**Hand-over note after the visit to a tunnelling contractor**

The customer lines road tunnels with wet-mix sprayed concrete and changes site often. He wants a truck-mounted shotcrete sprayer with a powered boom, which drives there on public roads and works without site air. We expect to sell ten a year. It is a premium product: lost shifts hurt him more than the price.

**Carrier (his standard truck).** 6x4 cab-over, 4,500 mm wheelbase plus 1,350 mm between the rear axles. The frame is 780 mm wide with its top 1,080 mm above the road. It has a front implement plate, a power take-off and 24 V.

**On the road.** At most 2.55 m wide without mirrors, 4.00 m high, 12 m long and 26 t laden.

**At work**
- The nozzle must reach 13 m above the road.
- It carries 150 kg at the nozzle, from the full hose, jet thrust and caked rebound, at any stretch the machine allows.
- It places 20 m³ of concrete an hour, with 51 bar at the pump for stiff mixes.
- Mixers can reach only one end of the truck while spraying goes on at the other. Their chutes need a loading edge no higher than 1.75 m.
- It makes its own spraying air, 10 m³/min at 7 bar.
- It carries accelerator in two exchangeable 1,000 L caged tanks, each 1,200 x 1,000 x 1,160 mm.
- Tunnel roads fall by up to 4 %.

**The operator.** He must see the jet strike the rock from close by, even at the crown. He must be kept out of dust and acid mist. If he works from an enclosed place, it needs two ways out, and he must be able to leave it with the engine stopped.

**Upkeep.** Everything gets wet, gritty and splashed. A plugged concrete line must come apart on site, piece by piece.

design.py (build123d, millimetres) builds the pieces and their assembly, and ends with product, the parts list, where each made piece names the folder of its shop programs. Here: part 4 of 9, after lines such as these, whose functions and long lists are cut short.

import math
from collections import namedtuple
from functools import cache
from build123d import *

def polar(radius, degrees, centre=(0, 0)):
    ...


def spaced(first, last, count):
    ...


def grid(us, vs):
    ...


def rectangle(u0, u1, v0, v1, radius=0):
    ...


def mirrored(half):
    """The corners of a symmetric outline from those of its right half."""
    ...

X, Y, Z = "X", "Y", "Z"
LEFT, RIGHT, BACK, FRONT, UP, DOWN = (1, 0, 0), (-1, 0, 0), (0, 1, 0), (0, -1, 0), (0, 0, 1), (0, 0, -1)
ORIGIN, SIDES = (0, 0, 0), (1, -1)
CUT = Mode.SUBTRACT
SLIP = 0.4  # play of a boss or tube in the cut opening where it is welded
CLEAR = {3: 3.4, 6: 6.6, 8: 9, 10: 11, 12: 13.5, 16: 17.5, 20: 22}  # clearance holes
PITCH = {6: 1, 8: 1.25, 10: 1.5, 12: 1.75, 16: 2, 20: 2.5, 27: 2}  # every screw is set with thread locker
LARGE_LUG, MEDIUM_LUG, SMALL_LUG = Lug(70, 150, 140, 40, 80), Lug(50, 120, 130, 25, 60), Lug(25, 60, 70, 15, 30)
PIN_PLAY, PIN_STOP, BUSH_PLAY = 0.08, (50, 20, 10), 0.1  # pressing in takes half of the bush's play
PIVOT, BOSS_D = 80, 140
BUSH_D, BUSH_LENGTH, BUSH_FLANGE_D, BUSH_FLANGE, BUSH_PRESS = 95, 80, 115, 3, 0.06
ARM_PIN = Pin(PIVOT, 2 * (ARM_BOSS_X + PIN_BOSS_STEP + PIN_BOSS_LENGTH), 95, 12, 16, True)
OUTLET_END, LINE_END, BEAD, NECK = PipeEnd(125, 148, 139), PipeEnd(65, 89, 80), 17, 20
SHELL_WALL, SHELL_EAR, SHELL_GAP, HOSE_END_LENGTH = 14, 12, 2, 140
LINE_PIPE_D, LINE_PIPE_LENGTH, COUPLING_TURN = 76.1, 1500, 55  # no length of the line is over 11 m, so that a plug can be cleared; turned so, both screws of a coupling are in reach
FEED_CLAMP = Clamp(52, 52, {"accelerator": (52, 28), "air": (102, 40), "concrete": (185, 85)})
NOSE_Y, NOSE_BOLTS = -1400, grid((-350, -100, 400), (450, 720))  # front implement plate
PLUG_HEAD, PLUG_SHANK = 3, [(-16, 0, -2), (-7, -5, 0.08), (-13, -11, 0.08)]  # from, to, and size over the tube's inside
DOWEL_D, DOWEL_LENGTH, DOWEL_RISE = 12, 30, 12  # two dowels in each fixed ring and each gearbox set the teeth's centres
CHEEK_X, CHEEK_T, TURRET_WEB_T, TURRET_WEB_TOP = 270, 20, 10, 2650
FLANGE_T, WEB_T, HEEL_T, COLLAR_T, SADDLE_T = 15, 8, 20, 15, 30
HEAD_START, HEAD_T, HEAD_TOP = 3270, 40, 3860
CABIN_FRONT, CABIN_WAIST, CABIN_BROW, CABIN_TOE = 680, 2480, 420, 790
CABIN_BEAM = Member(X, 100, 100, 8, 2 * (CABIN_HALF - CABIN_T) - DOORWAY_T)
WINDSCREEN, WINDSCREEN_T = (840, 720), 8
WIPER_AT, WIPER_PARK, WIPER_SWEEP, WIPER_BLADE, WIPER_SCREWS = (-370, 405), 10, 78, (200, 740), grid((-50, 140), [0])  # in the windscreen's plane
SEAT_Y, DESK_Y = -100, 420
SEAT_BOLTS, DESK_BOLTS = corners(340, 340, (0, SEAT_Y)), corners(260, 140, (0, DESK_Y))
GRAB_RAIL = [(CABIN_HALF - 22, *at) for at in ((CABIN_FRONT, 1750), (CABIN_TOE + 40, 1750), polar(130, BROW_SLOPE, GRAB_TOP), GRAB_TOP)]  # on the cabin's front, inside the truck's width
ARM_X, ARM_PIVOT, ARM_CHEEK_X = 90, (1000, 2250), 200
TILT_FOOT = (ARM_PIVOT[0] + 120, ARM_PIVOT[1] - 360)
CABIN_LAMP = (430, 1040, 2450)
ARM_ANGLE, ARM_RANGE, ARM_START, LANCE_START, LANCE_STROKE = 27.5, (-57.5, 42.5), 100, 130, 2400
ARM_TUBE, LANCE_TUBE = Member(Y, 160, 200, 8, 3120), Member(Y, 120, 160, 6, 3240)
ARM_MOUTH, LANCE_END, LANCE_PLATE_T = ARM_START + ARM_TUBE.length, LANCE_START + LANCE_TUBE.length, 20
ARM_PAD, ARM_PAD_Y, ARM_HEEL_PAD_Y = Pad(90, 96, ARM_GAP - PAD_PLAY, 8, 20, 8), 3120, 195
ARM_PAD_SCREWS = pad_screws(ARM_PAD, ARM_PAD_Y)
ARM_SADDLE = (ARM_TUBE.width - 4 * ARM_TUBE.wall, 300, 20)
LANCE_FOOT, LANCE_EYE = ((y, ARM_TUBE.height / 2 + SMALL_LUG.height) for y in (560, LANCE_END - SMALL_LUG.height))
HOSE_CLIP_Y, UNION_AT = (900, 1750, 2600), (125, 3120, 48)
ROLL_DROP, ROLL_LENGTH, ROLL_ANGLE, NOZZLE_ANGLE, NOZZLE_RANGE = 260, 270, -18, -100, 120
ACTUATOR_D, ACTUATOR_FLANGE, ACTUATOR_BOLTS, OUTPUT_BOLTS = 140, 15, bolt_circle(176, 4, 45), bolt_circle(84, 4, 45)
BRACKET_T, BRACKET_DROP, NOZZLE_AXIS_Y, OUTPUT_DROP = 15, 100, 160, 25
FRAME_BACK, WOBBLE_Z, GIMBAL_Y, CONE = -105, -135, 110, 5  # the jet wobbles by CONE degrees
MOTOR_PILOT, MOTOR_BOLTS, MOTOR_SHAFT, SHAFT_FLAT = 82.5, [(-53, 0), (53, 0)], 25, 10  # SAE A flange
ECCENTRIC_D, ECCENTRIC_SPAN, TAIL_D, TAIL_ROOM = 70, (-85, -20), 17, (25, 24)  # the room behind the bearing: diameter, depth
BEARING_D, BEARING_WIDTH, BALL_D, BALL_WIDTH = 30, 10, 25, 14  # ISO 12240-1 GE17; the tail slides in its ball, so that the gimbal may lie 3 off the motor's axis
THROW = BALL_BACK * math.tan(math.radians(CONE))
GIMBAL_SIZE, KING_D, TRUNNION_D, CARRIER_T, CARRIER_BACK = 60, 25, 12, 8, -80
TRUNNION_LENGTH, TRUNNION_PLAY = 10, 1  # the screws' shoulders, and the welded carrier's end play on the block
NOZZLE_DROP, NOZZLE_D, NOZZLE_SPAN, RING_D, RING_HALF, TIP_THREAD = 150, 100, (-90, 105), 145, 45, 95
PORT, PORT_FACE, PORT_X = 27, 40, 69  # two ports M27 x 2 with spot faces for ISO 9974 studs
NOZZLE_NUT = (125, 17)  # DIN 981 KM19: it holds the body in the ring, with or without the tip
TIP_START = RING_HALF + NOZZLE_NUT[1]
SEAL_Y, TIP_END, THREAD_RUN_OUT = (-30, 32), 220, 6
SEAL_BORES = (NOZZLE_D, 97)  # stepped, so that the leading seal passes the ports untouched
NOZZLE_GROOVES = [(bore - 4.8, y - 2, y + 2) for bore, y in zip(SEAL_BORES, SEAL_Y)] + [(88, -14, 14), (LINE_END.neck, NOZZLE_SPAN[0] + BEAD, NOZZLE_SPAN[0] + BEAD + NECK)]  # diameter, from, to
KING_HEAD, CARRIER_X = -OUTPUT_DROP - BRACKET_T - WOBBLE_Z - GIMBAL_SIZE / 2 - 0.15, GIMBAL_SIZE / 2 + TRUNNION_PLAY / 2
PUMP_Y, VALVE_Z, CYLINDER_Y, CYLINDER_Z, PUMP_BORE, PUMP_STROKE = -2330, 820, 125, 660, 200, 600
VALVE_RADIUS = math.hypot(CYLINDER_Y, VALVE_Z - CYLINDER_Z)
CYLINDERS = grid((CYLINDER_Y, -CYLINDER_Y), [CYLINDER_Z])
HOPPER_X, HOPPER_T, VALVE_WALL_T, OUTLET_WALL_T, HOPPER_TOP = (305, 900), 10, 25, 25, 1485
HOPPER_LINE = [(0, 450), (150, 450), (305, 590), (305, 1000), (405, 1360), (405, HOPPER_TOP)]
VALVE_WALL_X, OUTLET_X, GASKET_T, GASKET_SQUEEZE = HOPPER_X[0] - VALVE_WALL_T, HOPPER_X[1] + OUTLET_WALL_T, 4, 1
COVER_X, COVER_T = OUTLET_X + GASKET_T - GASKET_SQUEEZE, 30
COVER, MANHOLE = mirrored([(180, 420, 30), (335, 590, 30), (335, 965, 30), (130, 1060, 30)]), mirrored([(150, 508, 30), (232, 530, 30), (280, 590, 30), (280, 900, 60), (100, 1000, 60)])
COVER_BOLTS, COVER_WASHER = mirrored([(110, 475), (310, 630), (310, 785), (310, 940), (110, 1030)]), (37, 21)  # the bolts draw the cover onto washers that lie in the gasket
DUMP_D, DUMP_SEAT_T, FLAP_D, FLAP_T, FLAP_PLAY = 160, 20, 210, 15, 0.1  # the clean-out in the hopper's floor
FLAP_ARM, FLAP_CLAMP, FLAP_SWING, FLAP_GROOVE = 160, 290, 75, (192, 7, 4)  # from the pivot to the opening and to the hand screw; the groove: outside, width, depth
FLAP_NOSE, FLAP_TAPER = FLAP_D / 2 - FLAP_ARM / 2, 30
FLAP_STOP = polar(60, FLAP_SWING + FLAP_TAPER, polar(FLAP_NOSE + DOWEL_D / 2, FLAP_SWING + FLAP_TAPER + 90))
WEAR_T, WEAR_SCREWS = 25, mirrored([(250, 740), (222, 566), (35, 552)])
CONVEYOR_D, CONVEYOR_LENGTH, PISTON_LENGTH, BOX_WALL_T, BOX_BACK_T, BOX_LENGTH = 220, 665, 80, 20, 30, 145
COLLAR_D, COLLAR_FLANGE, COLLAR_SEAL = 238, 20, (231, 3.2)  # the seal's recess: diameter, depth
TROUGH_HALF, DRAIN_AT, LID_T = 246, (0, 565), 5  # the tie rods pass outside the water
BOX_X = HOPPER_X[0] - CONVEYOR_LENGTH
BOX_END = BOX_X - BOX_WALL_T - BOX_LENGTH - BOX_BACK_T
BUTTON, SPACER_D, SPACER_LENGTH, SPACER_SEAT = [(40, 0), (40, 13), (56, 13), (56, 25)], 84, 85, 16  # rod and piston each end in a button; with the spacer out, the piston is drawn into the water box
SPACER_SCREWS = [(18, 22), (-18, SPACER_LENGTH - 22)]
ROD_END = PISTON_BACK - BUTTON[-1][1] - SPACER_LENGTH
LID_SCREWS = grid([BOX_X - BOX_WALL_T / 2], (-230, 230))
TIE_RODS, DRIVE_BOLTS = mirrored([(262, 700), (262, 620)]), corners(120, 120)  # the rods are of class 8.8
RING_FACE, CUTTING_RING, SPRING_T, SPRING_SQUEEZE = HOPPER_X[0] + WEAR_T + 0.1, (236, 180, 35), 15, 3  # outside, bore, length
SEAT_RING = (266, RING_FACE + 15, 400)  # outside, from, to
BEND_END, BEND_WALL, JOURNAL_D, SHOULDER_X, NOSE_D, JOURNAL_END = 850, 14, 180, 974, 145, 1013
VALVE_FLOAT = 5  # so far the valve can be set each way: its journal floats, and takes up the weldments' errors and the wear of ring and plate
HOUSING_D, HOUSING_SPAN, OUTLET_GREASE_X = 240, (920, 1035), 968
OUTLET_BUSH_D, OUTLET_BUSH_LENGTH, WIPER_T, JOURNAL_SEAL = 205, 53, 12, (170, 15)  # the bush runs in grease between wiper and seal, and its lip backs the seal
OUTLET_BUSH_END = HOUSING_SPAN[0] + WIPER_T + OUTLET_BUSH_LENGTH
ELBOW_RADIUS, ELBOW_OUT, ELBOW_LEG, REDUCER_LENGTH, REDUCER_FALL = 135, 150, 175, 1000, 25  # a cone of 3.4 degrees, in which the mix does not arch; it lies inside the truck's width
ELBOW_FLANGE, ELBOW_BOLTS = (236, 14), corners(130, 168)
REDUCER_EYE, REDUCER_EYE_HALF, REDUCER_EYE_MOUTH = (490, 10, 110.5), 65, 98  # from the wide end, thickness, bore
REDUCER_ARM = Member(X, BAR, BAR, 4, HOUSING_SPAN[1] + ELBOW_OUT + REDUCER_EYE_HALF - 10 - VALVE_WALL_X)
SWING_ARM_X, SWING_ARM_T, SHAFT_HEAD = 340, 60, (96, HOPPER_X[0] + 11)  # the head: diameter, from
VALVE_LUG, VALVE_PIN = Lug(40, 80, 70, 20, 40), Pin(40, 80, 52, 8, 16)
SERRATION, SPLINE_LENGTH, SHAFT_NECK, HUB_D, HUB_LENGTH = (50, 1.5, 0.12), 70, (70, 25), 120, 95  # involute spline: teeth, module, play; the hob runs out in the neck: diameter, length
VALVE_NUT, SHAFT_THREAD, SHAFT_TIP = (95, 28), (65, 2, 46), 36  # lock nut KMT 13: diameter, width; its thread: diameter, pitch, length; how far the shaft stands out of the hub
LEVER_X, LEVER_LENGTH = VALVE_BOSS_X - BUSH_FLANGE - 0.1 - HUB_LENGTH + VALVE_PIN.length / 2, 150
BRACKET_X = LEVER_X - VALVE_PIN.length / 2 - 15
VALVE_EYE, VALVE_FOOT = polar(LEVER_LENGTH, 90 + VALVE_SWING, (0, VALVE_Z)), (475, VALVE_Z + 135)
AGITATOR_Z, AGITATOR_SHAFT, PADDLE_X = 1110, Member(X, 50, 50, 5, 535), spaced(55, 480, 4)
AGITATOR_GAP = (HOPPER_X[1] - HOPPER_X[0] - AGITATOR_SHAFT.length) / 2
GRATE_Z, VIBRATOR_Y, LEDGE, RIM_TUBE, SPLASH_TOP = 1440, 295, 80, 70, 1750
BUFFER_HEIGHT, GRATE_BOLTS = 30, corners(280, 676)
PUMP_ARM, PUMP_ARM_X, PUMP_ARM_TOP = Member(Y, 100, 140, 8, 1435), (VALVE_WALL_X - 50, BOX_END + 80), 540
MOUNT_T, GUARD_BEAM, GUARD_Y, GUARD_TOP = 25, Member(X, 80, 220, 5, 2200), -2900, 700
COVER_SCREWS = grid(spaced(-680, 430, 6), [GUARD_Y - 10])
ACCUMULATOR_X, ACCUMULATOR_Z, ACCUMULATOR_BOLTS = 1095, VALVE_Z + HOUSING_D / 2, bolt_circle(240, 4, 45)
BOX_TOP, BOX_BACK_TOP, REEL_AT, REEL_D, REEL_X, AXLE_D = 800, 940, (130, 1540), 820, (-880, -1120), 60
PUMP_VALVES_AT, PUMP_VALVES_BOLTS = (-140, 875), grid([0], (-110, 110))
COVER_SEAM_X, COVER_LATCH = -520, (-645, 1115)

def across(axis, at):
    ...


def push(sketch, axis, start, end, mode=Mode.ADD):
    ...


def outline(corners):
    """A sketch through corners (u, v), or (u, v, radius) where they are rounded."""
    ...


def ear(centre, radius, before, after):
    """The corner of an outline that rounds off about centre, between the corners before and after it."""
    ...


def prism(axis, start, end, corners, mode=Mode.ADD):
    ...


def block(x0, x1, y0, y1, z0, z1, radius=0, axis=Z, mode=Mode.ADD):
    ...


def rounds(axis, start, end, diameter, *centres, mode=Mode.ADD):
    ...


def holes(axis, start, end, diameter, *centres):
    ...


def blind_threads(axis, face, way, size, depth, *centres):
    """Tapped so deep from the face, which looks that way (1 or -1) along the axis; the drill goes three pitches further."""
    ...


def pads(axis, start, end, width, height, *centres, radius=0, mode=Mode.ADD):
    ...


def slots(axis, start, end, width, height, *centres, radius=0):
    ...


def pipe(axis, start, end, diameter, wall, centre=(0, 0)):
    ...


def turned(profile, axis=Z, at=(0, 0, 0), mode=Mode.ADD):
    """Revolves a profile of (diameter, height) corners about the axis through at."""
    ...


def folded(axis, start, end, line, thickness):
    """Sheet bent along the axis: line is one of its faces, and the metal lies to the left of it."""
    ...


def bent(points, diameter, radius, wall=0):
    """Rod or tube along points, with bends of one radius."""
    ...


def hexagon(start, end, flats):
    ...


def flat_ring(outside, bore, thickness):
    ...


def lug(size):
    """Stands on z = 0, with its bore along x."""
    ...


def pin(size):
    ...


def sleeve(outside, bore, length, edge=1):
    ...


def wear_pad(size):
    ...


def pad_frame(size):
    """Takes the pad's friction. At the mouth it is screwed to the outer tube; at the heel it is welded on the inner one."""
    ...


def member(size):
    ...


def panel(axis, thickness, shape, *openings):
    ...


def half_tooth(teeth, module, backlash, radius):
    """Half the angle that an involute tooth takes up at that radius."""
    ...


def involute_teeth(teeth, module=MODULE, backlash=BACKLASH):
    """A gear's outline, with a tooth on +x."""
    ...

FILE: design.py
def make_wiper_arm():
    """Along x, with its spindle and blade."""
    start, end = WIPER_BLADE
    middle = (start + end) / 2
    with BuildPart() as piece:
        turned([(0, 20.4), (24, 20.4), (24, 39.6), (14, 39.6), (14, 57), (26, 57), (26, 72, 3), (0, 72)])
        prism(Y, -6, 6, [(0, 60), (150, 60), (middle - 15, 30), (middle - 15, 22), (middle + 15, 22), (middle + 15, 34), (150, 69), (0, 69)])
        prism(Y, -4, 4, [(start, WINDSCREEN_T), (end, WINDSCREEN_T), (end, 16), (middle, 26), (start, 16)])
    return piece.part


def make_cabin_beam():
    return member(CABIN_BEAM)


def make_rain_strip():
    return panel(Z, 4, rectangle(0, 20, -450, 400, 4))


def make_grab_rail():
    with BuildPart() as piece:
        bent(GRAB_RAIL, 25, 45, 3)
    return piece.part


def make_arm_cheek():
    shelf = TILT_FOOT[0] - MEDIUM_LUG.height
    low, high = (shelf + 10, TILT_FOOT[1] + 120, 100), (CABIN_FRONT, CABIN_WAIST - 60)
    with BuildPart() as piece:
        prism(X, 0, CHEEK_T, [(CABIN_FRONT, 1650), (CABIN_FRONT + 40, 1650), (shelf + 10, TILT_FOOT[1] - 110), low, ear(ARM_PIVOT, 110, low, high), high])
        holes(X, 0, CHEEK_T, BOSS_D + SLIP, ARM_PIVOT)
    return piece.part


def make_arm_shelf():
    with BuildPart() as piece:
        pads(Y, -HEAD_T, 0, 2 * ARM_CHEEK_X, 180)
    return piece.part


def make_lamp_arm():
    reach = CABIN_LAMP[1] - CABIN_FRONT
    with BuildPart() as piece:
        folded(Z, -40, 40, [(-45, -reach), (-45, 0), (40, 0)][::-1], 8)
        holes(Y, -10, 10, CLEAR[8])
    return piece.part

def make_seat():
    with BuildPart() as piece:
        pads(Z, 0, 8, 400, 400, (0, SEAT_Y), radius=20)
        pads(Z, 8, 380, 240, 260, (0, SEAT_Y), radius=20)
        prism(X, -240, 240, [(-330, 380, 30), (160, 380, 30), (160, 500, 40), (-200, 490, 50), (-300, 1200, 40), (-410, 1190, 40)])
        block(-262, -240, -150, 10, 420, 445, 8, X)  # the hammer that makes the right pane a second way out
        rounds(Z, 395, 470, 22, (-251, 10))
        holes(Z, 0, 8, CLEAR[8], *SEAT_BOLTS)
    return piece.part


def make_desk():
    """Column with two joysticks, the display and a stop button."""
    with BuildPart() as piece:
        pads(Z, 0, 8, 320, 190, (0, DESK_Y), radius=20)
        pads(Z, 8, 700, 100, 100, (0, DESK_Y), radius=15)
        block(-330, 330, 250, 500, 700, 780, 30)
        for x in (-250, 250):
            turned([(0, 780), (70, 780), (24, 830), (44, 850), (44, 940, 15), (0, 940)], Z, (x, 330, 0))
        prism(X, -130, 130, [(400, 780), (440, 780), (500, 960), (470, 970)])
        rounds(Z, 780, 810, 40, (-120, 300))
        holes(Z, 0, 8, CLEAR[8], *DESK_BOLTS)
    return piece.part


# ---- Spraying arm
def make_arm_tube():
    with BuildPart() as piece:
        add(member(ARM_TUBE))
        holes(X, -ARM_TUBE.width, ARM_TUBE.width, CLEAR[ARM_PAD.screw], *((y - ARM_START, 0) for y in ARM_PAD_SCREWS))
        holes(Z, -ARM_TUBE.height, ARM_TUBE.height, CLEAR[ARM_PAD.screw], *((0, y - ARM_START) for y in ARM_PAD_SCREWS))
    return piece.part


def make_arm_heel():
    low, high = (420, -70, 40), (420, 70, 40)
    with BuildPart() as piece:
        prism(X, 0, HEEL_T, [(0, -105), low, high, (0, 105)])
        rounds(X, 0, HEEL_T, 212)
        holes(X, 0, HEEL_T, BOSS_D + SLIP)
    return piece.part


def make_arm_collar():
    with BuildPart() as piece:
        pads(Y, 0, 12, ARM_TUBE.width + 44, ARM_TUBE.height + 44, radius=30)
        slots(Y, 0, 12, ARM_TUBE.width + SLIP, ARM_TUBE.height + SLIP, radius=2 * ARM_TUBE.wall)
    return piece.part


def make_hose_clip():
    with BuildPart() as piece:
        prism(Y, 0, 8, [(0, -80), (125, -80, 25), (125, 80, 25), (0, 80)])
        slots(Y, 0, 8, 100, 136, (62, 0), radius=20)
    return piece.part


def make_hose_union():
    with BuildPart() as piece:
        rounds(Y, -40, 40, 36)
        block(ARM_TUBE.width / 2 - UNION_AT[0], 0, -15, 15, -12, 12)
    return piece.part


def make_arm_pad():
    return wear_pad(ARM_PAD)


def make_arm_pad_frame():
    return pad_frame(ARM_PAD)


def make_arm_saddle():
    with BuildPart() as piece:
        pads(Z, -ARM_SADDLE[2], 0, *ARM_SADDLE[:2], radius=10)
    return piece.part


def make_arm_pin():
    return pin(ARM_PIN)


def make_lance_tube():
    return member(LANCE_TUBE)


def make_lance_plate():
    with BuildPart() as piece:
        prism(Y, 0, LANCE_PLATE_T, mirrored([(110, -ROLL_DROP - 110, 80), (110, -100), (85, 110), (50, LANCE_EYE[1] + 34, 20)]))
        holes(Y, 0, LANCE_PLATE_T, 12, *((x, z - ROLL_DROP) for x, z in ACTUATOR_BOLTS))
    return piece.part


# ---- Spray head
def actuator_case(profile, collar):
    """Helical rotary actuator along z; its flange bears on z = 0, and its shaft turns in the collar's room."""
    with BuildPart() as piece:
        turned(profile)
        rounds(Z, 0, ACTUATOR_FLANGE, 206)
        block(0, ACTUATOR_D / 2 + 25, -22, 22, 70, 160)
        holes(Z, 0, ACTUATOR_FLANGE, CLEAR[12], *ACTUATOR_BOLTS)
        turned(collar, mode=CUT)
    return piece.part


def actuator_shaft(face, way, play=0.0):
    return [(0, face), (116, face), (116, face - 23 * way), (80 + play, face - 23 * way), (80 + play, face - 60 * way + play * way / 2), (110 + play, face - 60 * way + play * way / 2),
            (110 + play, face - 90 * way - play * way / 2), (0, face - 90 * way - play * way / 2)]


def actuator_output(face, way):
    with BuildPart() as piece:
        turned(actuator_shaft(face, way))
        holes(Z, *sorted((face, face - 22 * way)), 12, *OUTPUT_BOLTS)
    return piece.part


def make_roll_case():
    return actuator_case([(0, 0), (ACTUATOR_D, 0), (ACTUATOR_D, ROLL_LENGTH - OUTPUT_DROP, 6), (0, ROLL_LENGTH - OUTPUT_DROP)], actuator_shaft(ROLL_LENGTH, 1, 0.1))


def make_nozzle_case():
    return actuator_case([(0, 0), (ACTUATOR_D, 0), (ACTUATOR_D, 200, 10), (105, 200), (105, 310, 15), (0, 310)], actuator_shaft(-OUTPUT_DROP, -1, 0.1))


def make_roll_bracket():
    with BuildPart() as piece:
        folded(X, -110, 110, [(0, 80), (0, -BRACKET_DROP - BRACKET_T), (NOZZLE_AXIS_Y + 110, -BRACKET_DROP - BRACKET_T)], BRACKET_T)
        holes(Y, 0, BRACKET_T, CLEAR[12], *OUTPUT_BOLTS)
        holes(Z, -200, 0, 124, (0, NOZZLE_AXIS_Y))
        holes(Z, -200, 0, 12, *((x, y + NOZZLE_AXIS_Y) for x, y in ACTUATOR_BOLTS))
    return piece.part


def make_nozzle_frame():
    with BuildPart() as piece:
        folded(X, -75, 75, [(GIMBAL_Y + 50, -OUTPUT_DROP), (FRAME_BACK, -OUTPUT_DROP), (FRAME_BACK, WOBBLE_Z - 65)], BRACKET_T)
        holes(Z, -100, 0, CLEAR[12], *OUTPUT_BOLTS)
        holes(Y, FRAME_BACK, 0, MOTOR_PILOT + SLIP, (0, WOBBLE_Z))
        holes(Y, FRAME_BACK, 0, 12, *((x, z + WOBBLE_Z) for x, z in MOTOR_BOLTS))
    return piece.part


def make_orbital_motor():
    """Along z; its flange bears on z = 0."""
    with BuildPart() as piece:
        turned([(0, 6), (MOTOR_PILOT, 6), (MOTOR_PILOT, -60), (86, -65), (86, -170, 12), (0, -170)])
        pads(Z, -15, 0, 134, 60, radius=28)
        holes(Z, -15, 0, CLEAR[12], *MOTOR_BOLTS)
        holes(Z, -50, 6, MOTOR_SHAFT + 0.1)
        holes(Z, -50.1, -29.9, 50)
    return piece.part


def motor_shaft(end):
    turned([(0, -50), (49.9, -50), (49.9, -30), (MOTOR_SHAFT - 0.02, -30), (MOTOR_SHAFT - 0.02, end), (0, end)])


def make_wobble_shaft():
    with BuildPart() as piece:
        motor_shaft(49)
        block(SHAFT_FLAT, 20, -20, 20, 20, 49, mode=CUT)  # flat for the set screw
    return piece.part


def eccentric_profile():
    """From the motor's side; the gimbal's centre is at z = 0."""
    start, end = (y - GIMBAL_Y for y in ECCENTRIC_SPAN)
    return [(MOTOR_SHAFT, start), (ECCENTRIC_D - 2, start), (ECCENTRIC_D, start + 1), (ECCENTRIC_D, end - 1), (ECCENTRIC_D - 2, end), (0, end), (0, start + 32), (MOTOR_SHAFT, start + 32)]


def make_eccentric():
    start, end = (y - GIMBAL_Y for y in ECCENTRIC_SPAN)
    with BuildPart() as piece:
        turned(eccentric_profile())
        holes(X, 0, ECCENTRIC_D, 8, (0, start + 15))
        holes(Z, end - BEARING_WIDTH, end, BEARING_D, (0, -THROW))
        holes(Z, end - TAIL_ROOM[1], end, TAIL_ROOM[0], (0, -THROW))
    return piece.part


def make_wobble_race():
    with BuildPart() as piece:
        rounds(Z, -BEARING_WIDTH / 2, BEARING_WIDTH / 2, BEARING_D)
        chamfer(piece.edges().filter_by(GeomType.CIRCLE), 0.3)
        Sphere(BALL_D / 2 + 0.03, mode=CUT)
    return piece.part


def make_wobble_ball():
    with BuildPart() as piece:
        Sphere(BALL_D / 2)
        rounds(Z, -BALL_WIDTH / 2, BALL_WIDTH / 2, BEARING_D, mode=Mode.INTERSECT)
        holes(Z, -BALL_WIDTH, BALL_WIDTH, TAIL_D)
    return piece.part


def make_set_screw():
    with BuildPart() as piece:
        rounds(Z, -20, 0, 8)
    return piece.part


def king_profile():
    length = GIMBAL_SIZE + 0.3
    shank = KING_D - 0.05
    return [(shank - 2, 0), (shank, -2), (shank, -length), (45, -length), (45, -length - KING_HEAD + 1), (43, -length - KING_HEAD)]


def make_king_post():
    with BuildPart() as piece:
        profile = king_profile()
        turned([(0, 0), *profile, (0, profile[-1][1])])
        holes(Z, -20, 0, 8)
        holes(Z, -24, 0, 8 - PITCH[8])
    return piece.part


def make_gimbal_block():
    half = GIMBAL_SIZE / 2
    with BuildPart() as piece:
        pads(Z, -half, half, GIMBAL_SIZE, GIMBAL_SIZE)
        holes(Z, -half, half, KING_D)
        holes(X, -half, half, 10)
    return piece.part


def make_shoulder_screw():
    with BuildPart() as piece:
        turned([(0, -14), (10, -14), (10, 0), (TRUNNION_D - 0.05, 0), (TRUNNION_D - 0.05, TRUNNION_LENGTH), (18, TRUNNION_LENGTH), (18, TRUNNION_LENGTH + 9), (0, TRUNNION_LENGTH + 9)])
    return piece.part


def make_carrier_side():
    sill = math.sqrt((RING_D / 2) ** 2 - CARRIER_X ** 2) - NOZZLE_DROP
    with BuildPart() as piece:
        prism(X, 0, CARRIER_T, [(CARRIER_BACK - 8, -40, 8), (10 - RING_HALF, sill), (RING_HALF - 10, sill), (25, 28, 20), (CARRIER_BACK - 8, 28, 8)])
        holes(X, 0, CARRIER_T, TRUNNION_D)
    return piece.part


def make_carrier_web():
    with BuildPart() as piece:
        pads(Y, CARRIER_BACK, CARRIER_BACK + 12, 2 * CARRIER_X, 48)
    return piece.part


def tail_profile():
    length, shank = GIMBAL_Y - ECCENTRIC_SPAN[1] + CARRIER_BACK + 20, TAIL_D - 0.06
    return [(shank - 2, 0), (shank, -1), (shank, -26), (28, -32), (28, 1 - length), (26, -length)]


def make_carrier_tail():
    with BuildPart() as piece:
        profile = tail_profile()
        turned([(0, 0), *profile, (0, profile[-1][1])])
    return piece.part


def make_injection_ring():
    with BuildPart() as piece:
        wide, narrow = SEAL_BORES
        turned([(wide + 2, -RING_HALF), (RING_D - 2, -RING_HALF), (RING_D, 1 - RING_HALF), (RING_D, RING_HALF - 1), (RING_D - 2, RING_HALF), (narrow + 2, RING_HALF),
                (narrow, RING_HALF - 1), (narrow, 25), (wide, 20), (wide, 3 - RING_HALF)])
        holes(X, -RING_D, RING_D, PORT)  # air and accelerator
        holes(X, PORT_X, RING_D, PORT_FACE)
        holes(X, -RING_D, -PORT_X, PORT_FACE)
    return piece.part


def nozzle_profile():
    """From the thread at z = end down to the coupling's bead."""
    start, end = NOZZLE_SPAN
    wide, narrow = (bore - 0.1 for bore in SEAL_BORES)
    return [(TIP_THREAD - 3, end), (TIP_THREAD, end - 1.5), (TIP_THREAD, RING_HALF - 1), (narrow, RING_HALF - 3), (narrow, 21), (wide, 18), (wide, -RING_HALF),
            (116, -RING_HALF), (116, start + BEAD + NECK), (LINE_END.bead, start + BEAD + NECK), (LINE_END.bead, start + 1), (LINE_END.bead - 2, start)]


def make_nozzle_body():
    with BuildPart() as piece:
        turned([(LINE_END.bore, NOZZLE_SPAN[1]), *nozzle_profile(), (LINE_END.bore, NOZZLE_SPAN[0])])
        for diameter, start, end in NOZZLE_GROOVES:
            turned([(diameter, start), (RING_D, start), (RING_D, end), (diameter, end)], mode=CUT)
        for axis in (X, Y):
            holes(axis, -NOZZLE_D, NOZZLE_D, 12)
    return piece.part


def slotted_nut(diameter, width, thread):
    with BuildPart() as piece:
        add(flat_ring(diameter, thread, width))
        with BuildSketch() as notches:
            with PolarLocations(diameter / 2, 4):
                Rectangle(8, 10)
        push(notches.sketch, Z, 0, width, CUT)
    return piece.part


def make_nozzle_nut():
    return slotted_nut(*NOZZLE_NUT, TIP_THREAD)


def make_nozzle_tip():
    """It seals on the body's end, so that the line's pressure stays out of its thread."""
    start, end = TIP_START + 1, NOZZLE_SPAN[1]
    with BuildPart() as piece:
        turned([(TIP_THREAD, TIP_START + THREAD_RUN_OUT), (TIP_THREAD + 2, TIP_START + THREAD_RUN_OUT), (TIP_THREAD + 2, start), (122, start), (122, end + 10), (100, end + 30),
                (62, TIP_END), (45, TIP_END), (LINE_END.bore, end), (TIP_THREAD, end)])
    return piece.part


# ---- Concrete line
def pipe_end(size, at=0, way=1):
    """The outside of a grooved end, from its face at that height."""
    return [(diameter, at + way * height) for diameter, height in ((size.bead - 2, 0), (size.bead, 1), (size.bead, BEAD), (size.neck, BEAD), (size.neck, BEAD + NECK))]


def shell_bolts(size):
    return grid([side * (size.bead / 2 + SHELL_WALL + 12) for side in SIDES], [0])


def coupling_shell(size):
    """One half of a coupling whose pipes meet at z = 0; it lies toward +y. One ear is tapped for the other half's screw."""
    outside, half, ears = size.bead + 2 * SHELL_WALL, BEAD + NECK - 5, shell_bolts(size)
    with BuildPart() as piece:
        rounds(Z, -half, half, outside)
        block(-outside, outside, -outside, SHELL_GAP / 2, -half, half, mode=CUT)
        pads(Y, SHELL_GAP / 2, SHELL_GAP / 2 + SHELL_EAR, 2 * ears[0][0] + 24, 32, radius=10)
        holes(Z, -half, half, size.neck)
        holes(Z, -BEAD, BEAD, size.bead)
        holes(Y, 0, SHELL_GAP / 2 + SHELL_EAR, CLEAR[12], ears[0])
        holes(Y, 0, SHELL_GAP / 2 + SHELL_EAR, 12, ears[1])
    return piece.part


def make_outlet_elbow():
    """From its flange at the origin along x, and out along y."""
    diameter, thickness = ELBOW_FLANGE
    with BuildPart() as piece:
        bent([(0, 0, 0), (ELBOW_OUT, 0, 0), (ELBOW_OUT, ELBOW_LEG, 0)], OUTLET_END.neck, ELBOW_RADIUS, (OUTLET_END.neck - OUTLET_END.bore) / 2)
        turned([(OUTLET_END.neck - 2, 0), (diameter, 0), (diameter, thickness), (OUTLET_END.neck - 2, thickness)], X)
        turned([(OUTLET_END.neck - 2, 0), *pipe_end(OUTLET_END, 0, -1)[:3], (OUTLET_END.neck - 2, -BEAD)], Y, (ELBOW_OUT, ELBOW_LEG, 0))
        holes(X, 0, thickness, CLEAR[12], *ELBOW_BOLTS)
    return piece.part


def make_outlet_reducer():
    with BuildPart() as piece:
        turned([(OUTLET_END.bore, 0), *pipe_end(OUTLET_END), *pipe_end(LINE_END, REDUCER_LENGTH, -1)[::-1], (LINE_END.bore, REDUCER_LENGTH)])
    return piece.part


def make_hose_end():
    """Its sleeve is swaged flush with the hose, so that a hose clamp takes it."""
    sleeve = FEED_CLAMP.hoses["concrete"][1]
    with BuildPart() as piece:
        turned([(LINE_END.bore, 0), *pipe_end(LINE_END), (sleeve, BEAD + NECK), (sleeve, HOSE_END_LENGTH), (LINE_END.bore, HOSE_END_LENGTH)])
    return piece.part


def make_line_pipe():
    outside = [*pipe_end(LINE_END), (LINE_PIPE_D, BEAD + NECK)]
    with BuildPart() as piece:
        turned([(LINE_END.bore, 0), *outside, *((diameter, LINE_PIPE_LENGTH - z) for diameter, z in reversed(outside)), (LINE_END.bore, LINE_PIPE_LENGTH)])
    return piece.part


def make_reducer_arm():
    return member(REDUCER_ARM)


def make_reducer_eye():
    """The reducer's narrow part goes in through its mouth, and the cone is then pushed home."""
    half, (_, thickness, bore) = REDUCER_EYE_HALF, REDUCER_EYE
    with BuildPart() as piece:
        prism(Y, 0, thickness, [(-half - 10, -half), (half - 15, -half), (half - 15, half + 10, 10), (-half - 10, half + 10, 50)])
        holes(Y, 0, thickness, bore)
        block(0, half, 0, thickness, -REDUCER_EYE_MOUTH / 2, REDUCER_EYE_MOUTH / 2, mode=CUT)
    return piece.part


# ---- Hopper
def hopper_wall(margin):
    return mirrored([(HOPPER_LINE[1][0] + margin, HOPPER_LINE[1][1] - margin, 30), *((y + margin, z, 30) for y, z in HOPPER_LINE[2:-1]), (HOPPER_LINE[-1][0] + margin, HOPPER_TOP)])


def make_hopper_shell():
    with BuildPart() as piece:
        folded(X, (HOPPER_X[0] - HOPPER_X[1]) / 2, (HOPPER_X[1] - HOPPER_X[0]) / 2, HOPPER_LINE, HOPPER_T)
        holes(Z, HOPPER_LINE[0][1], HOPPER_LINE[0][1] + HOPPER_T, DUMP_D)
    return piece.part


def make_dump_seat():
    """Drawn upside down about the flap's pivot."""
    with BuildPart() as piece:
        block(-70, FLAP_CLAMP + 30, -FLAP_D / 2 - 5, FLAP_D / 2 + 5, -DUMP_SEAT_T, 0, 30)
        holes(Z, -DUMP_SEAT_T, 0, DUMP_D, (FLAP_ARM, 0))
        holes(Z, -DUMP_SEAT_T, 0, 16, (0, 0), (FLAP_CLAMP, 0))
        holes(Z, -DUMP_SEAT_T, 0, DOWEL_D, FLAP_STOP)
    return piece.part


def flap_blank():
    """It turns on one hand screw, shuts against the other, and opens to a stop."""
    taper = math.radians(FLAP_TAPER)
    nose, corner = (-FLAP_NOSE / math.sin(taper), 0, FLAP_NOSE), FLAP_D / 2 / math.cos(taper)
    sides = [[(FLAP_ARM, side * corner, FLAP_D / 2), (FLAP_ARM + (corner - 25) / math.tan(taper), side * 25, 40), (FLAP_CLAMP + 160, side * 25, 15)] for side in SIDES]
    with BuildPart() as piece:
        prism(Z, 0, FLAP_T, [nose, *sides[1], *sides[0][::-1]])
        with BuildSketch() as slot:
            SlotArc(Edge.make_circle(FLAP_CLAMP, start_angle=-15, end_angle=-math.degrees((CLEAR[16] - 16) / 2 / FLAP_CLAMP)), CLEAR[16])
        push(slot.sketch, Z, 0, FLAP_T, CUT)
        holes(Z, 0, FLAP_T, 16 + SLIP)
    return piece.part


def make_dump_flap():
    outside, width, depth = FLAP_GROOVE
    with BuildPart() as piece:
        add(flap_blank())
        turned([(outside, 0), (outside, depth), (outside - 2 * width, depth), (outside - 2 * width, 0)], Z, (FLAP_ARM, 0, 0), CUT)
    return piece.part


def make_flap_screw():
    """Its collar bears on z = 0."""
    with BuildPart() as piece:
        turned([(0, -FLAP_T - 18), (16, -FLAP_T - 18), (16, 0), (36, 0), (36, 8), (24, 12), (24, 44, 3), (0, 44)])
        rounds(Y, -60, 60, 12, (0, 32))
    return piece.part


def make_valve_wall():
    with BuildPart() as piece:
        prism(X, 0, VALVE_WALL_T, hopper_wall(15))
        block(0, VALVE_WALL_T, 300, VALVE_FOOT[0] + VALVE_LUG.height + 25, VALVE_FOOT[1] - 85, VALVE_FOOT[1] + 85, 8, X)
        holes(X, 0, VALVE_WALL_T, CONVEYOR_D + SLIP, *CYLINDERS)
        holes(X, 0, VALVE_WALL_T, BOSS_D + SLIP, (0, VALVE_Z))
        holes(X, 0, VALVE_WALL_T, MOTOR_PILOT + SLIP, (0, AGITATOR_Z))
        holes(X, 0, VALVE_WALL_T, 12, *((y, z + AGITATOR_Z) for y, z in MOTOR_BOLTS))
        holes(X, 0, VALVE_WALL_T, CLEAR[12], *WEAR_SCREWS)
        holes(X, 0, VALVE_WALL_T, 20, *TIE_RODS)
    return piece.part


def make_outlet_wall():
    with BuildPart() as piece:
        prism(X, 0, OUTLET_WALL_T, hopper_wall(30))
        prism(X, 0, OUTLET_WALL_T, MANHOLE, CUT)
        holes(X, 0, OUTLET_WALL_T, 20, *COVER_BOLTS)
        holes(X, 0, OUTLET_WALL_T, MOTOR_PILOT + SLIP, (0, AGITATOR_Z))
        holes(X, 0, OUTLET_WALL_T, 12, *((y, z + AGITATOR_Z) for y, z in MOTOR_BOLTS))
    return piece.part


def make_outlet_cover():
    with BuildPart() as piece:
        prism(X, 0, COVER_T, COVER)
        holes(X, 0, COVER_T, CLEAR[20], *COVER_BOLTS)
        holes(X, 0, COVER_T, HOUSING_D + SLIP, (0, VALVE_Z))
    return piece.part


def make_cover_gasket():
    with BuildPart() as piece:
        add(panel(X, GASKET_T, COVER, MANHOLE))
        holes(X, 0, GASKET_T, COVER_WASHER[0], *COVER_BOLTS)
    return piece.part


def make_outlet_bush():
    """From its lip at z = 0 to its mouth."""
    outside, lip, nose = OUTLET_BUSH_D + 0.1, OUTLET_BUSH_END - SHOULDER_X - VALVE_FLOAT, NOSE_D + 1
    with BuildPart() as piece:
        turned([(nose, 0), (outside - 2, 0), (outside, 1), (outside, OUTLET_BUSH_LENGTH - 1), (outside - 2, OUTLET_BUSH_LENGTH), (JOURNAL_D + 4, OUTLET_BUSH_LENGTH),
                (JOURNAL_D, OUTLET_BUSH_LENGTH - 4), (JOURNAL_D, lip), (nose, lip)])
        holes(Y, -OUTLET_BUSH_D, 0, 8, (0, OUTLET_BUSH_END - OUTLET_GREASE_X))
    return piece.part


def housing_bore():
    """From the hopper's side: seats of wiper and bush, of the seal, and room for the journal's nose."""
    length, bush, nose = (HOUSING_SPAN[1] - x for x in (HOUSING_SPAN[0], OUTLET_BUSH_END, JOURNAL_END + VALVE_FLOAT))
    seal = bush - JOURNAL_SEAL[1]
    return [(OUTLET_BUSH_D + 2, length), (OUTLET_BUSH_D, length - 1), (OUTLET_BUSH_D, bush), (JOURNAL_SEAL[0], bush), (JOURNAL_SEAL[0], seal), (NOSE_D + 1, seal), (NOSE_D + 1, nose),
            (OUTLET_END.bore, nose), (OUTLET_END.bore, 0)]


def housing_profile():
    length = HOUSING_SPAN[1] - HOUSING_SPAN[0]
    return [*housing_bore(), (HOUSING_D - 2, 0), (HOUSING_D, 1), (HOUSING_D, length - 1), (HOUSING_D - 2, length)]


def elbow_threads():
    """The elbow's bolts on the housing's face."""
    return [tuple((TO_RIGHT.inverse() * Rot(-REDUCER_FALL, 0, 0) * Pos(0, *at)).position)[:2] for at in ELBOW_BOLTS]


def make_outlet_housing():
    with BuildPart() as piece:
        turned(housing_profile())
        holes(Y, -HOUSING_D, 0, 8, (0, HOUSING_SPAN[1] - OUTLET_GREASE_X))
        blind_threads(Z, 0, -1, 12, 20, *elbow_threads())
    return piece.part


def make_accumulator_seat():
    with BuildPart() as piece:
        rounds(Z, 0, 15, 2 * (ACCUMULATOR_X - COVER_X - COVER_T))
        holes(Z, 0, 15, 10, *ACCUMULATOR_BOLTS)
    return piece.part


def make_accumulator():
    with BuildPart() as piece:
        turned([(0, 0), (270, 0), (270, 10), (190, 10), (190, 392), (196, 396), (196, 402), (190, 406), (190, 480, 70), (40, 490), (40, 540), (0, 540)])
        holes(Z, 0, 10, CLEAR[10], *ACCUMULATOR_BOLTS)
    return piece.part


def rim_path():
    return [(VALVE_WALL_X + 10, 0, 0), (VALVE_WALL_X + 10, 400, 0), (HOPPER_X[1] + 6, 400, 0), (HOPPER_X[1] + 6, 0, 0)]


def make_hopper_rim():
    with BuildPart() as piece:
        bent(rim_path(), RIM_TUBE, 140, 6)
    return piece.part


def make_splash_board():
    """One of two halves, as the brake can't bend both long sides on one sheet; drawn about the middle of the back, and alike above and below"""
    (right, _, _), (_, back, _), (left, _, _), _ = rim_path()
    half, side = (SPLASH_TOP - HOPPER_TOP - RIM_TUBE) / 2, (left - right) / 2
    with BuildPart() as piece:
        folded(Z, -half, half, [(side, -400), (side, back), (0, back)], 4)
        for end in SIDES:
            prism(X, 0, 2 * side, [(-400, end * (half - 50)), (-365, end * half), (-400, end * half)], CUT)
    return piece.part


def make_hopper_band():
    return panel(Y, 4, rectangle(HOPPER_X[0] + 12, HOPPER_X[1] - 12, 1375, HOPPER_TOP - 10, 4))


def make_grate_ledge():
    half, wall = (HOPPER_X[1] - HOPPER_X[0]) / 2 - 15, HOPPER_LINE[-1][0] - HOPPER_T
    with BuildPart() as piece:
        block(-half, half, wall - LEDGE, wall, -10, 0)
        holes(Z, -10, 0, 10, *(at for at in GRATE_BOLTS if at[1] > 0))
    return piece.part


def make_grate_buffer():
    with BuildPart() as piece:
        turned([(0, -10), (10, -10), (10, 0), (40, 0), (40, BUFFER_HEIGHT), (10, BUFFER_HEIGHT), (10, BUFFER_HEIGHT - 12), (0, BUFFER_HEIGHT - 12)])
    return piece.part


def make_grate():
    """A fixed guard, bolted on rubber: the paddles pass 150 below it."""
    with BuildPart() as piece:
        pads(Z, 0, 10, 530, 720, radius=110)
        slots(Z, 0, 10, 215, 40, *grid((-120, 120), spaced(-280, 215, 10)), radius=8)
        holes(Z, 0, 10, 10, (-60, VIBRATOR_Y), (60, VIBRATOR_Y))
        holes(Z, 0, 10, CLEAR[10], *GRATE_BOLTS)
    return piece.part


def make_vibrator():
    with BuildPart() as piece:
        pads(Z, 0, 10, 160, 70, radius=10)
        rounds(Y, -55, 55, 80, (0, 48))
        holes(Z, 0, 10, CLEAR[10], (-60, 0), (60, 0))
    return piece.part


def make_agitator_shaft():
    return member(AGITATOR_SHAFT)


def make_paddle():
    with BuildPart() as piece:
        prism(Y, -10, 10, mirrored([(24, 25), (24, 110, 10), (50, 130, 8), (50, 180, 8)]))
    return piece.part


def make_agitator_bearing():
    with BuildPart() as piece:
        turned([(0, 6), (MOTOR_PILOT, 6), (MOTOR_PILOT, -58, 10), (0, -58)])
        pads(Z, -15, 0, 134, 60, radius=28)
        holes(Z, -15, 0, CLEAR[12], *MOTOR_BOLTS)
        holes(Z, -50, 6, MOTOR_SHAFT + 0.1)
        holes(Z, -50.1, -29.9, 50)
    return piece.part


def square_drive(wall):
    square = AGITATOR_SHAFT.width - 2 * AGITATOR_SHAFT.wall - 0.2
    with BuildPart() as piece:
        motor_shaft(wall)
        rounds(Z, wall - 2, wall + AGITATOR_GAP - 0.2, 60)
        pads(Z, wall + 10, wall + AGITATOR_GAP + 60, square, square, radius=AGITATOR_SHAFT.wall + 1)
    return piece.part


# ---- S-valve; its pieces are drawn about the swing axis, with the inlet straight below it
def make_wear_plate():
    with BuildPart() as piece:
        prism(X, 0, WEAR_T, mirrored([(150, 515, 40), (225, 540, 30), (274, 600, 30), (274, 800, 50), (80, 800, 15), (45, 770, 15)]))
        holes(X, 0, WEAR_T, PUMP_BORE, *CYLINDERS)
        holes(X, 0, WEAR_T, 12, *WEAR_SCREWS)
    return piece.part


def make_cutting_ring():
    return sleeve(CUTTING_RING[0] - 0.2, *CUTTING_RING[1:])


def make_rubber_spring():
    with BuildPart() as piece:
        pipe(Z, 0, SPRING_T, CUTTING_RING[0], (CUTTING_RING[0] - CUTTING_RING[1]) / 2 - 6)
    return piece.part


def seat_bore():
    length, depth = SEAT_RING[2] - SEAT_RING[1], RING_FACE + CUTTING_RING[2] + SPRING_T - SPRING_SQUEEZE - SEAT_RING[1]
    return [(CUTTING_RING[0] + 2, length), (CUTTING_RING[0], length - 1), (CUTTING_RING[0], length - depth), (CUTTING_RING[1], length - depth), (CUTTING_RING[1], 0)]


def make_seat_ring():
    length = SEAT_RING[2] - SEAT_RING[1]
    with BuildPart() as piece:
        turned([*seat_bore(), (SEAT_RING[0] - 2, 0), (SEAT_RING[0], 1), (SEAT_RING[0], length - 1), (SEAT_RING[0] - 2, length)])
    return piece.part


def bend_body(wall):
    """The passage of the S-tube, grown by wall."""
    with BuildPart() as body:
        for share in spaced(0, 1, 9):
            ease = share * share * (3 - 2 * share)
            with BuildSketch(across(X, SEAT_RING[2] + share * (BEND_END - SEAT_RING[2]))):
                with Locations((0, VALVE_RADIUS * (ease - 1))):
                    Circle((CUTTING_RING[1] + ease * (OUTLET_END.bore - CUTTING_RING[1])) / 2 + wall)
        loft()
    return body.part


def make_s_tube():
    with BuildPart() as piece:
        add(bend_body(BEND_WALL))
        add(bend_body(0), mode=CUT)
    return piece.part


def make_journal():
    """From its nose at z = 0."""
    length, nose, outside = JOURNAL_END - BEND_END, JOURNAL_END - SHOULDER_X, JOURNAL_D - 0.2
    with BuildPart() as piece:
        turned([(OUTLET_END.bore, 0), (NOSE_D - 4, 0), (NOSE_D, 5), (NOSE_D, nose), (outside - 2, nose), (outside, nose + 2), (outside, length - 1), (outside - 2, length), (OUTLET_END.bore, length)])
    return piece.part


def make_shaft_seal():
    with BuildPart() as piece:
        pipe(Z, 0, 12, BUSH_D, (BUSH_D - PIVOT + PIN_PLAY) / 2)
    return piece.part


def make_swing_arm():
    with BuildPart() as piece:
        prism(X, 0, SWING_ARM_T, mirrored([(135, -140), (85, 75, 60)]))
        holes(X, 0, SWING_ARM_T, SEAT_RING[0] + SLIP / 2, (0, -VALVE_RADIUS))
        holes(X, 0, SWING_ARM_T, SHAFT_HEAD[0] + SLIP / 2)
    return piece.part


def valve_shaft_profile():
    tip_x, (teeth, module, _), (head, head_x), (thread, _, threaded) = LEVER_X - VALVE_PIN.length / 2 - SHAFT_TIP, SERRATION, SHAFT_HEAD, SHAFT_THREAD
    length, shank, tip, neck = SWING_ARM_X + SWING_ARM_T + 8 - tip_x, PIVOT - PIN_PLAY, module * (teeth + 2), threaded + SPLINE_LENGTH + SHAFT_NECK[1]
    return [(thread - 3, 0), (thread, -1.5), (thread, -threaded), (tip - 2, -threaded), (tip, -threaded - 1), (tip, -neck), (shank, -neck - 2), (shank, tip_x - head_x), (head, tip_x - head_x - 12),
            (head, 1 - length), (head - 2, -length)]


def valve_shaft_grooves():
    """The thread's relief and the spline's neck: diameter, from, to."""
    thread, pitch, threaded = SHAFT_THREAD
    return [(thread - 1.5 * pitch, -threaded, 2 * pitch - threaded), (SHAFT_NECK[0], -threaded - SPLINE_LENGTH - SHAFT_NECK[1], -threaded - SPLINE_LENGTH)]


def make_valve_shaft():
    """The thread in its tip takes a puller."""
    profile = valve_shaft_profile()
    with BuildPart() as piece:
        turned([(0, 0), *profile, (0, profile[-1][1])])
        for size in valve_shaft_grooves():
            groove(*size)
        with BuildSketch() as gaps:
            Circle(PIVOT / 2)
            add(involute_teeth(*SERRATION), mode=CUT)
        push(gaps.sketch, Z, -SHAFT_THREAD[2] - SPLINE_LENGTH, -SHAFT_THREAD[2], CUT)
        holes(Z, -40, 0, 16)
        holes(Z, -48, 0, 16 - PITCH[16])
    return piece.part


def make_valve_nut():
    """Three pins of its own lock it on the thread."""
    return slotted_nut(*VALVE_NUT, SHAFT_THREAD[0])

def hub_serration():
    teeth, module, _ = SERRATION
    radii = [module * (teeth / 2 + rise) for rise in (-1, 0, 1.2)]
    return [polar(radius, 360 * k / teeth + side * half_tooth(teeth, module, 0, radius)) for k in range(teeth) for side in (-1, 1) for radius in radii[::-side]]


def make_valve_lever():
    half = HUB_D / 2 + 14
    with BuildPart() as piece:
        prism(X, 0, VALVE_LUG.thickness, [(-half, -half, half - 5), (half, -half, half - 5), (half, 30, 40), ear((0, LEVER_LENGTH), VALVE_LUG.width / 2, (half, 30), (-half, 30)), (-half, 30, 40)])
        holes(X, 0, VALVE_LUG.thickness, HUB_D + SLIP / 2)
        holes(X, 0, VALVE_LUG.thickness, VALVE_LUG.pin, (0, LEVER_LENGTH))
    return piece.part


def make_lever_hub():
    with BuildPart() as piece:
        rounds(Z, -HUB_LENGTH, 0, HUB_D)
        chamfer(piece.edges().filter_by(GeomType.CIRCLE), 1)
        prism(Z, -HUB_LENGTH, 0, hub_serration(), CUT)
    return piece.part


def make_valve_lug():
    return lug(VALVE_LUG)


def make_valve_pin():
    return pin(VALVE_PIN)


def make_swing_bracket():
    return panel(Y, 25, rectangle(BRACKET_X, VALVE_WALL_X, VALVE_FOOT[1] - 62, VALVE_FOOT[1] + 62))


def make_swing_gusset():
    end = VALVE_FOOT[0] + VALVE_LUG.height + 25
    return panel(Z, 15, [(VALVE_WALL_X, end), (BRACKET_X, end), (BRACKET_X, end - 60), (VALVE_WALL_X - 30, 205), (VALVE_WALL_X, 205)])


# ---- Cylinders and water box
def make_conveyor():
    with BuildPart() as piece:
        pipe(X, BOX_X - BOX_WALL_T, HOPPER_X[0], CONVEYOR_D, (CONVEYOR_D - PUMP_BORE) / 2)
    return piece.part


def groove(diameter, start, end):
    turned([(diameter, start), (diameter + 40, start), (diameter + 40, end), (diameter, end)], mode=CUT)


def make_conveyor_collar():
    """Welded round the tube, whose bore is unbroken; the tie rods clamp its face, at z = 0, on the wall."""
    bore, (recess, depth) = CONVEYOR_D + SLIP / 2, COLLAR_SEAL
    with BuildPart() as piece:
        turned([(recess, 0), (COLLAR_D, 0), (COLLAR_D, COLLAR_FLANGE - 1), (COLLAR_D - 2, COLLAR_FLANGE), (bore, COLLAR_FLANGE), (bore, depth), (recess, depth)])
    return piece.part


def box_wall(thickness, top, bore):
    with BuildPart() as piece:
        block(0, thickness, -315, 315, PUMP_ARM_TOP, top, 10, X)
        holes(X, 0, thickness, bore, *CYLINDERS)
        holes(X, 0, thickness, CLEAR[20], *TIE_RODS)
    return piece.part


def make_box_front():
    with BuildPart() as piece:
        add(box_wall(BOX_WALL_T, BOX_TOP, CONVEYOR_D + SLIP))
        blind_threads(Z, BOX_TOP, 1, 8, 15, *((BOX_WALL_T / 2, y) for _, y in LID_SCREWS))
    return piece.part


def make_box_back():
    with BuildPart() as piece:
        add(box_wall(BOX_BACK_T, BOX_BACK_TOP, 90 + SLIP))
        holes(X, 0, BOX_BACK_T, 16, *((y + u, z + v) for y, z in CYLINDERS for u, v in DRIVE_BOLTS))
        holes(X, 0, BOX_BACK_T, 10, *((PUMP_VALVES_AT[0] + y, PUMP_VALVES_AT[1]) for _, y in PUMP_VALVES_BOLTS))
        holes(X, 0, BOX_BACK_T, 27, DRAIN_AT)  # M27 x 2
    return piece.part


def make_drain_plug():
    with BuildPart() as piece:
        turned([(0, -16), (27, -16), (27, 0), (32, 0), (32, 4), (0, 4)])
        hexagon(4, 16, 24)
    return piece.part


def make_box_trough():
    with BuildPart() as piece:
        folded(X, 0, BOX_LENGTH, [(-TROUGH_HALF, BOX_TOP), (-TROUGH_HALF, PUMP_ARM_TOP), (TROUGH_HALF, PUMP_ARM_TOP), (TROUGH_HALF, BOX_TOP)], 8)
    return piece.part


def make_box_lid():
    """It lifts off, for filling, cleaning and changing the pistons."""
    with BuildPart() as piece:
        block(BOX_END + BOX_BACK_T + 1, BOX_X, -TROUGH_HALF - 10, TROUGH_HALF + 10, 0, LID_T, 10)
        holes(Z, 0, LID_T, CLEAR[8], *LID_SCREWS)
    return piece.part


def make_tie_rod():
    with BuildPart() as piece:
        rounds(Z, -880, 0, 20)
    return piece.part


def make_drive_barrel():
    """Along z; its flange bears on z = 0."""
    with BuildPart() as piece:
        turned([(56.1, 15), (90, 15), (90, 0), (118, 0), (118, -700, 5), (0, -700), (0, -680), (100, -680), (100, -35), (56.1, -35)])
        pads(Z, -20, 0, 156, 156, radius=18)
        holes(Z, -20, 0, 56.1)
        holes(Z, -20, 0, CLEAR[16], *DRIVE_BOLTS)
    return piece.part


def make_drive_rod():
    """Drawn in; its end is at z = 0."""
    tail, length = BOX_END - ROD_END - 680, BUTTON[-1][1]
    with BuildPart() as piece:
        turned([(0, tail), (99.9, tail), (99.9, tail + 45), (56, tail + 45), (56, -length), *((diameter, z - length) for diameter, z in BUTTON), (0, 0)])
    return piece.part


def make_spacer_shell():
    """One half of the coupling between the rod's end at z = 0 and the piston; it lies toward +y. Two of its holes are tapped for the other half's screws."""
    reach = BUTTON[-1][1] - 2
    with BuildPart() as piece:
        rounds(Z, -reach, SPACER_LENGTH + reach, SPACER_D)
        block(-SPACER_D, SPACER_D, -SPACER_D, SHELL_GAP / 2, -reach, SPACER_LENGTH + reach, mode=CUT)
        for face, way in ((0, 1), (SPACER_LENGTH, -1)):
            turned([(0, face - way * BUTTON[-1][1]), *((diameter, face + way * (z - BUTTON[-1][1])) for diameter, z in BUTTON), (0, face)], mode=CUT)
        holes(Y, 0, SPACER_SEAT, CLEAR[12], *SPACER_SCREWS)
        holes(Y, SPACER_SEAT, SPACER_D, 20, *SPACER_SCREWS)
        holes(Y, 0, SPACER_D, 12, *((-x, z) for x, z in SPACER_SCREWS))
    return piece.part


def make_piston():
    """From its back at z = 0; its face is closed."""
    with BuildPart() as piece:
        turned([(0, -BUTTON[-1][1]), *((diameter, -z) for diameter, z in reversed(BUTTON)), (PUMP_BORE - 10, 0), (PUMP_BORE - 0.1, 10), (PUMP_BORE - 0.1, PISTON_LENGTH), (PUMP_BORE - 24, PISTON_LENGTH),
                (PUMP_BORE - 50, PISTON_LENGTH - 15), (0, PISTON_LENGTH - 15)])
    return piece.part


def make_pump_valves():
    with BuildPart() as piece:
        pads(Z, 0, 10, 120, 260, radius=10)
        pads(Z, 10, 150, 120, 160, radius=5)
        rounds(X, -130, 130, 50, (-45, 110), (45, 110))
        holes(Z, 0, 10, CLEAR[10], *PUMP_VALVES_BOLTS)
    return piece.part


# ---- Pump frame, guard and reel
def make_pump_arm():
    return member(PUMP_ARM)


def make_pump_arm_end():
    """Closes what the guard's beam leaves open."""
    return panel(Y, 5, rectangle(-PUMP_ARM.width / 2, PUMP_ARM.width / 2, PUMP_ARM_TOP - PUMP_ARM.height, GUARD_TOP - GUARD_BEAM.height, 10))


def make_pump_mount():
    with BuildPart() as piece:
        block(-590, 560, -MOUNT_T, 0, 385, 790, 30, Y)
        holes(Y, -MOUNT_T, 0, CLEAR[20], *NOSE_BOLTS)
    return piece.part


def make_pump_gusset():
    return panel(X, 15, [(0, PUMP_ARM_TOP), (-380, PUMP_ARM_TOP), (-380, PUMP_ARM_TOP + 30), (-60, 780), (0, 780)])


def make_guard_beam():
    with BuildPart() as piece:
        add(member(GUARD_BEAM))
        holes(Z, 0, GUARD_BEAM.height, 6, *((x + GUARD_BEAM.length / 2, y - GUARD_Y) for x, y in COVER_SCREWS))
    return piece.part


def make_guard_end():
    with BuildPart() as piece:
        pads(X, 0, 5, GUARD_BEAM.width, GUARD_BEAM.height, radius=2 * GUARD_BEAM.wall)
    return piece.part


def make_lamp_hood():
    with BuildPart() as piece:
        folded(X, -110, 110, [(-40, 0), (110, 0), (110, 230), (-50, 230)], 4)
        holes(Y, 100, 120, CLEAR[8], (0, 115))
    return piece.part


def make_guard_lamp():
    with BuildPart() as piece:
        turned([(0, 0), (70, 0), (150, 70), (150, 110), (0, 110)], Y)
        pads(Y, 110, 135, 190, 160, radius=35)
        holes(Y, 0, 20, 8)
    return piece.part


def make_pump_cover():
    front = GUARD_Y + 15
    with BuildPart() as piece:
        folded(X, -720, 470, [(-2500, 1450), (front, 1190), (front, GUARD_TOP + 3), (front - 42, GUARD_TOP + 3)], 3)
        holes(Z, GUARD_TOP, GUARD_TOP + 3, CLEAR[6], *COVER_SCREWS)
        extrude(Plane((0, front, 1190), LEFT, (0, -260, -2500 - front)) * outline(rectangle(240, 480, 175, 500)), amount=10, both=True, mode=CUT)
        extrude(Plane((0, front, 1190), LEFT, (0, -260, -2500 - front)) * outline(rectangle(COVER_SEAM_X - 2, COVER_SEAM_X + 2, 30, 430)), amount=10, both=True, mode=CUT)  # seam
    return piece.part


def make_cover_latch():
    with BuildPart() as piece:
        pads(Y, -3, 0, 40, 110, radius=6)
        prism(X, -12, 12, [(-3, -45), (-16, -35, 4), (-20, 30, 4), (-3, 45)])
    return piece.part


def handle_path():
    return [(-90, 0, 0), (-90, 0, 60), (90, 0, 60), (90, 0, 0)]


def make_cover_handle():
    with BuildPart() as piece:
        bent(handle_path(), 14, 22)
    return piece.part


def pole_path():
    return [(0, 0, 0), (0, 0, 1000), (60, 120, 1300)]


def make_marker_pole():
    with BuildPart() as piece:
        bent(pole_path(), 30, 120, 4)
    return piece.part


def make_pole_plug():
    with BuildPart() as piece:
        turned([(0, 0), (30, 0), (30, 8, 6), (0, 8)])
        for start, end, grown in PLUG_SHANK:
            rounds(Z, start, end, 22 + grown)
    return piece.part
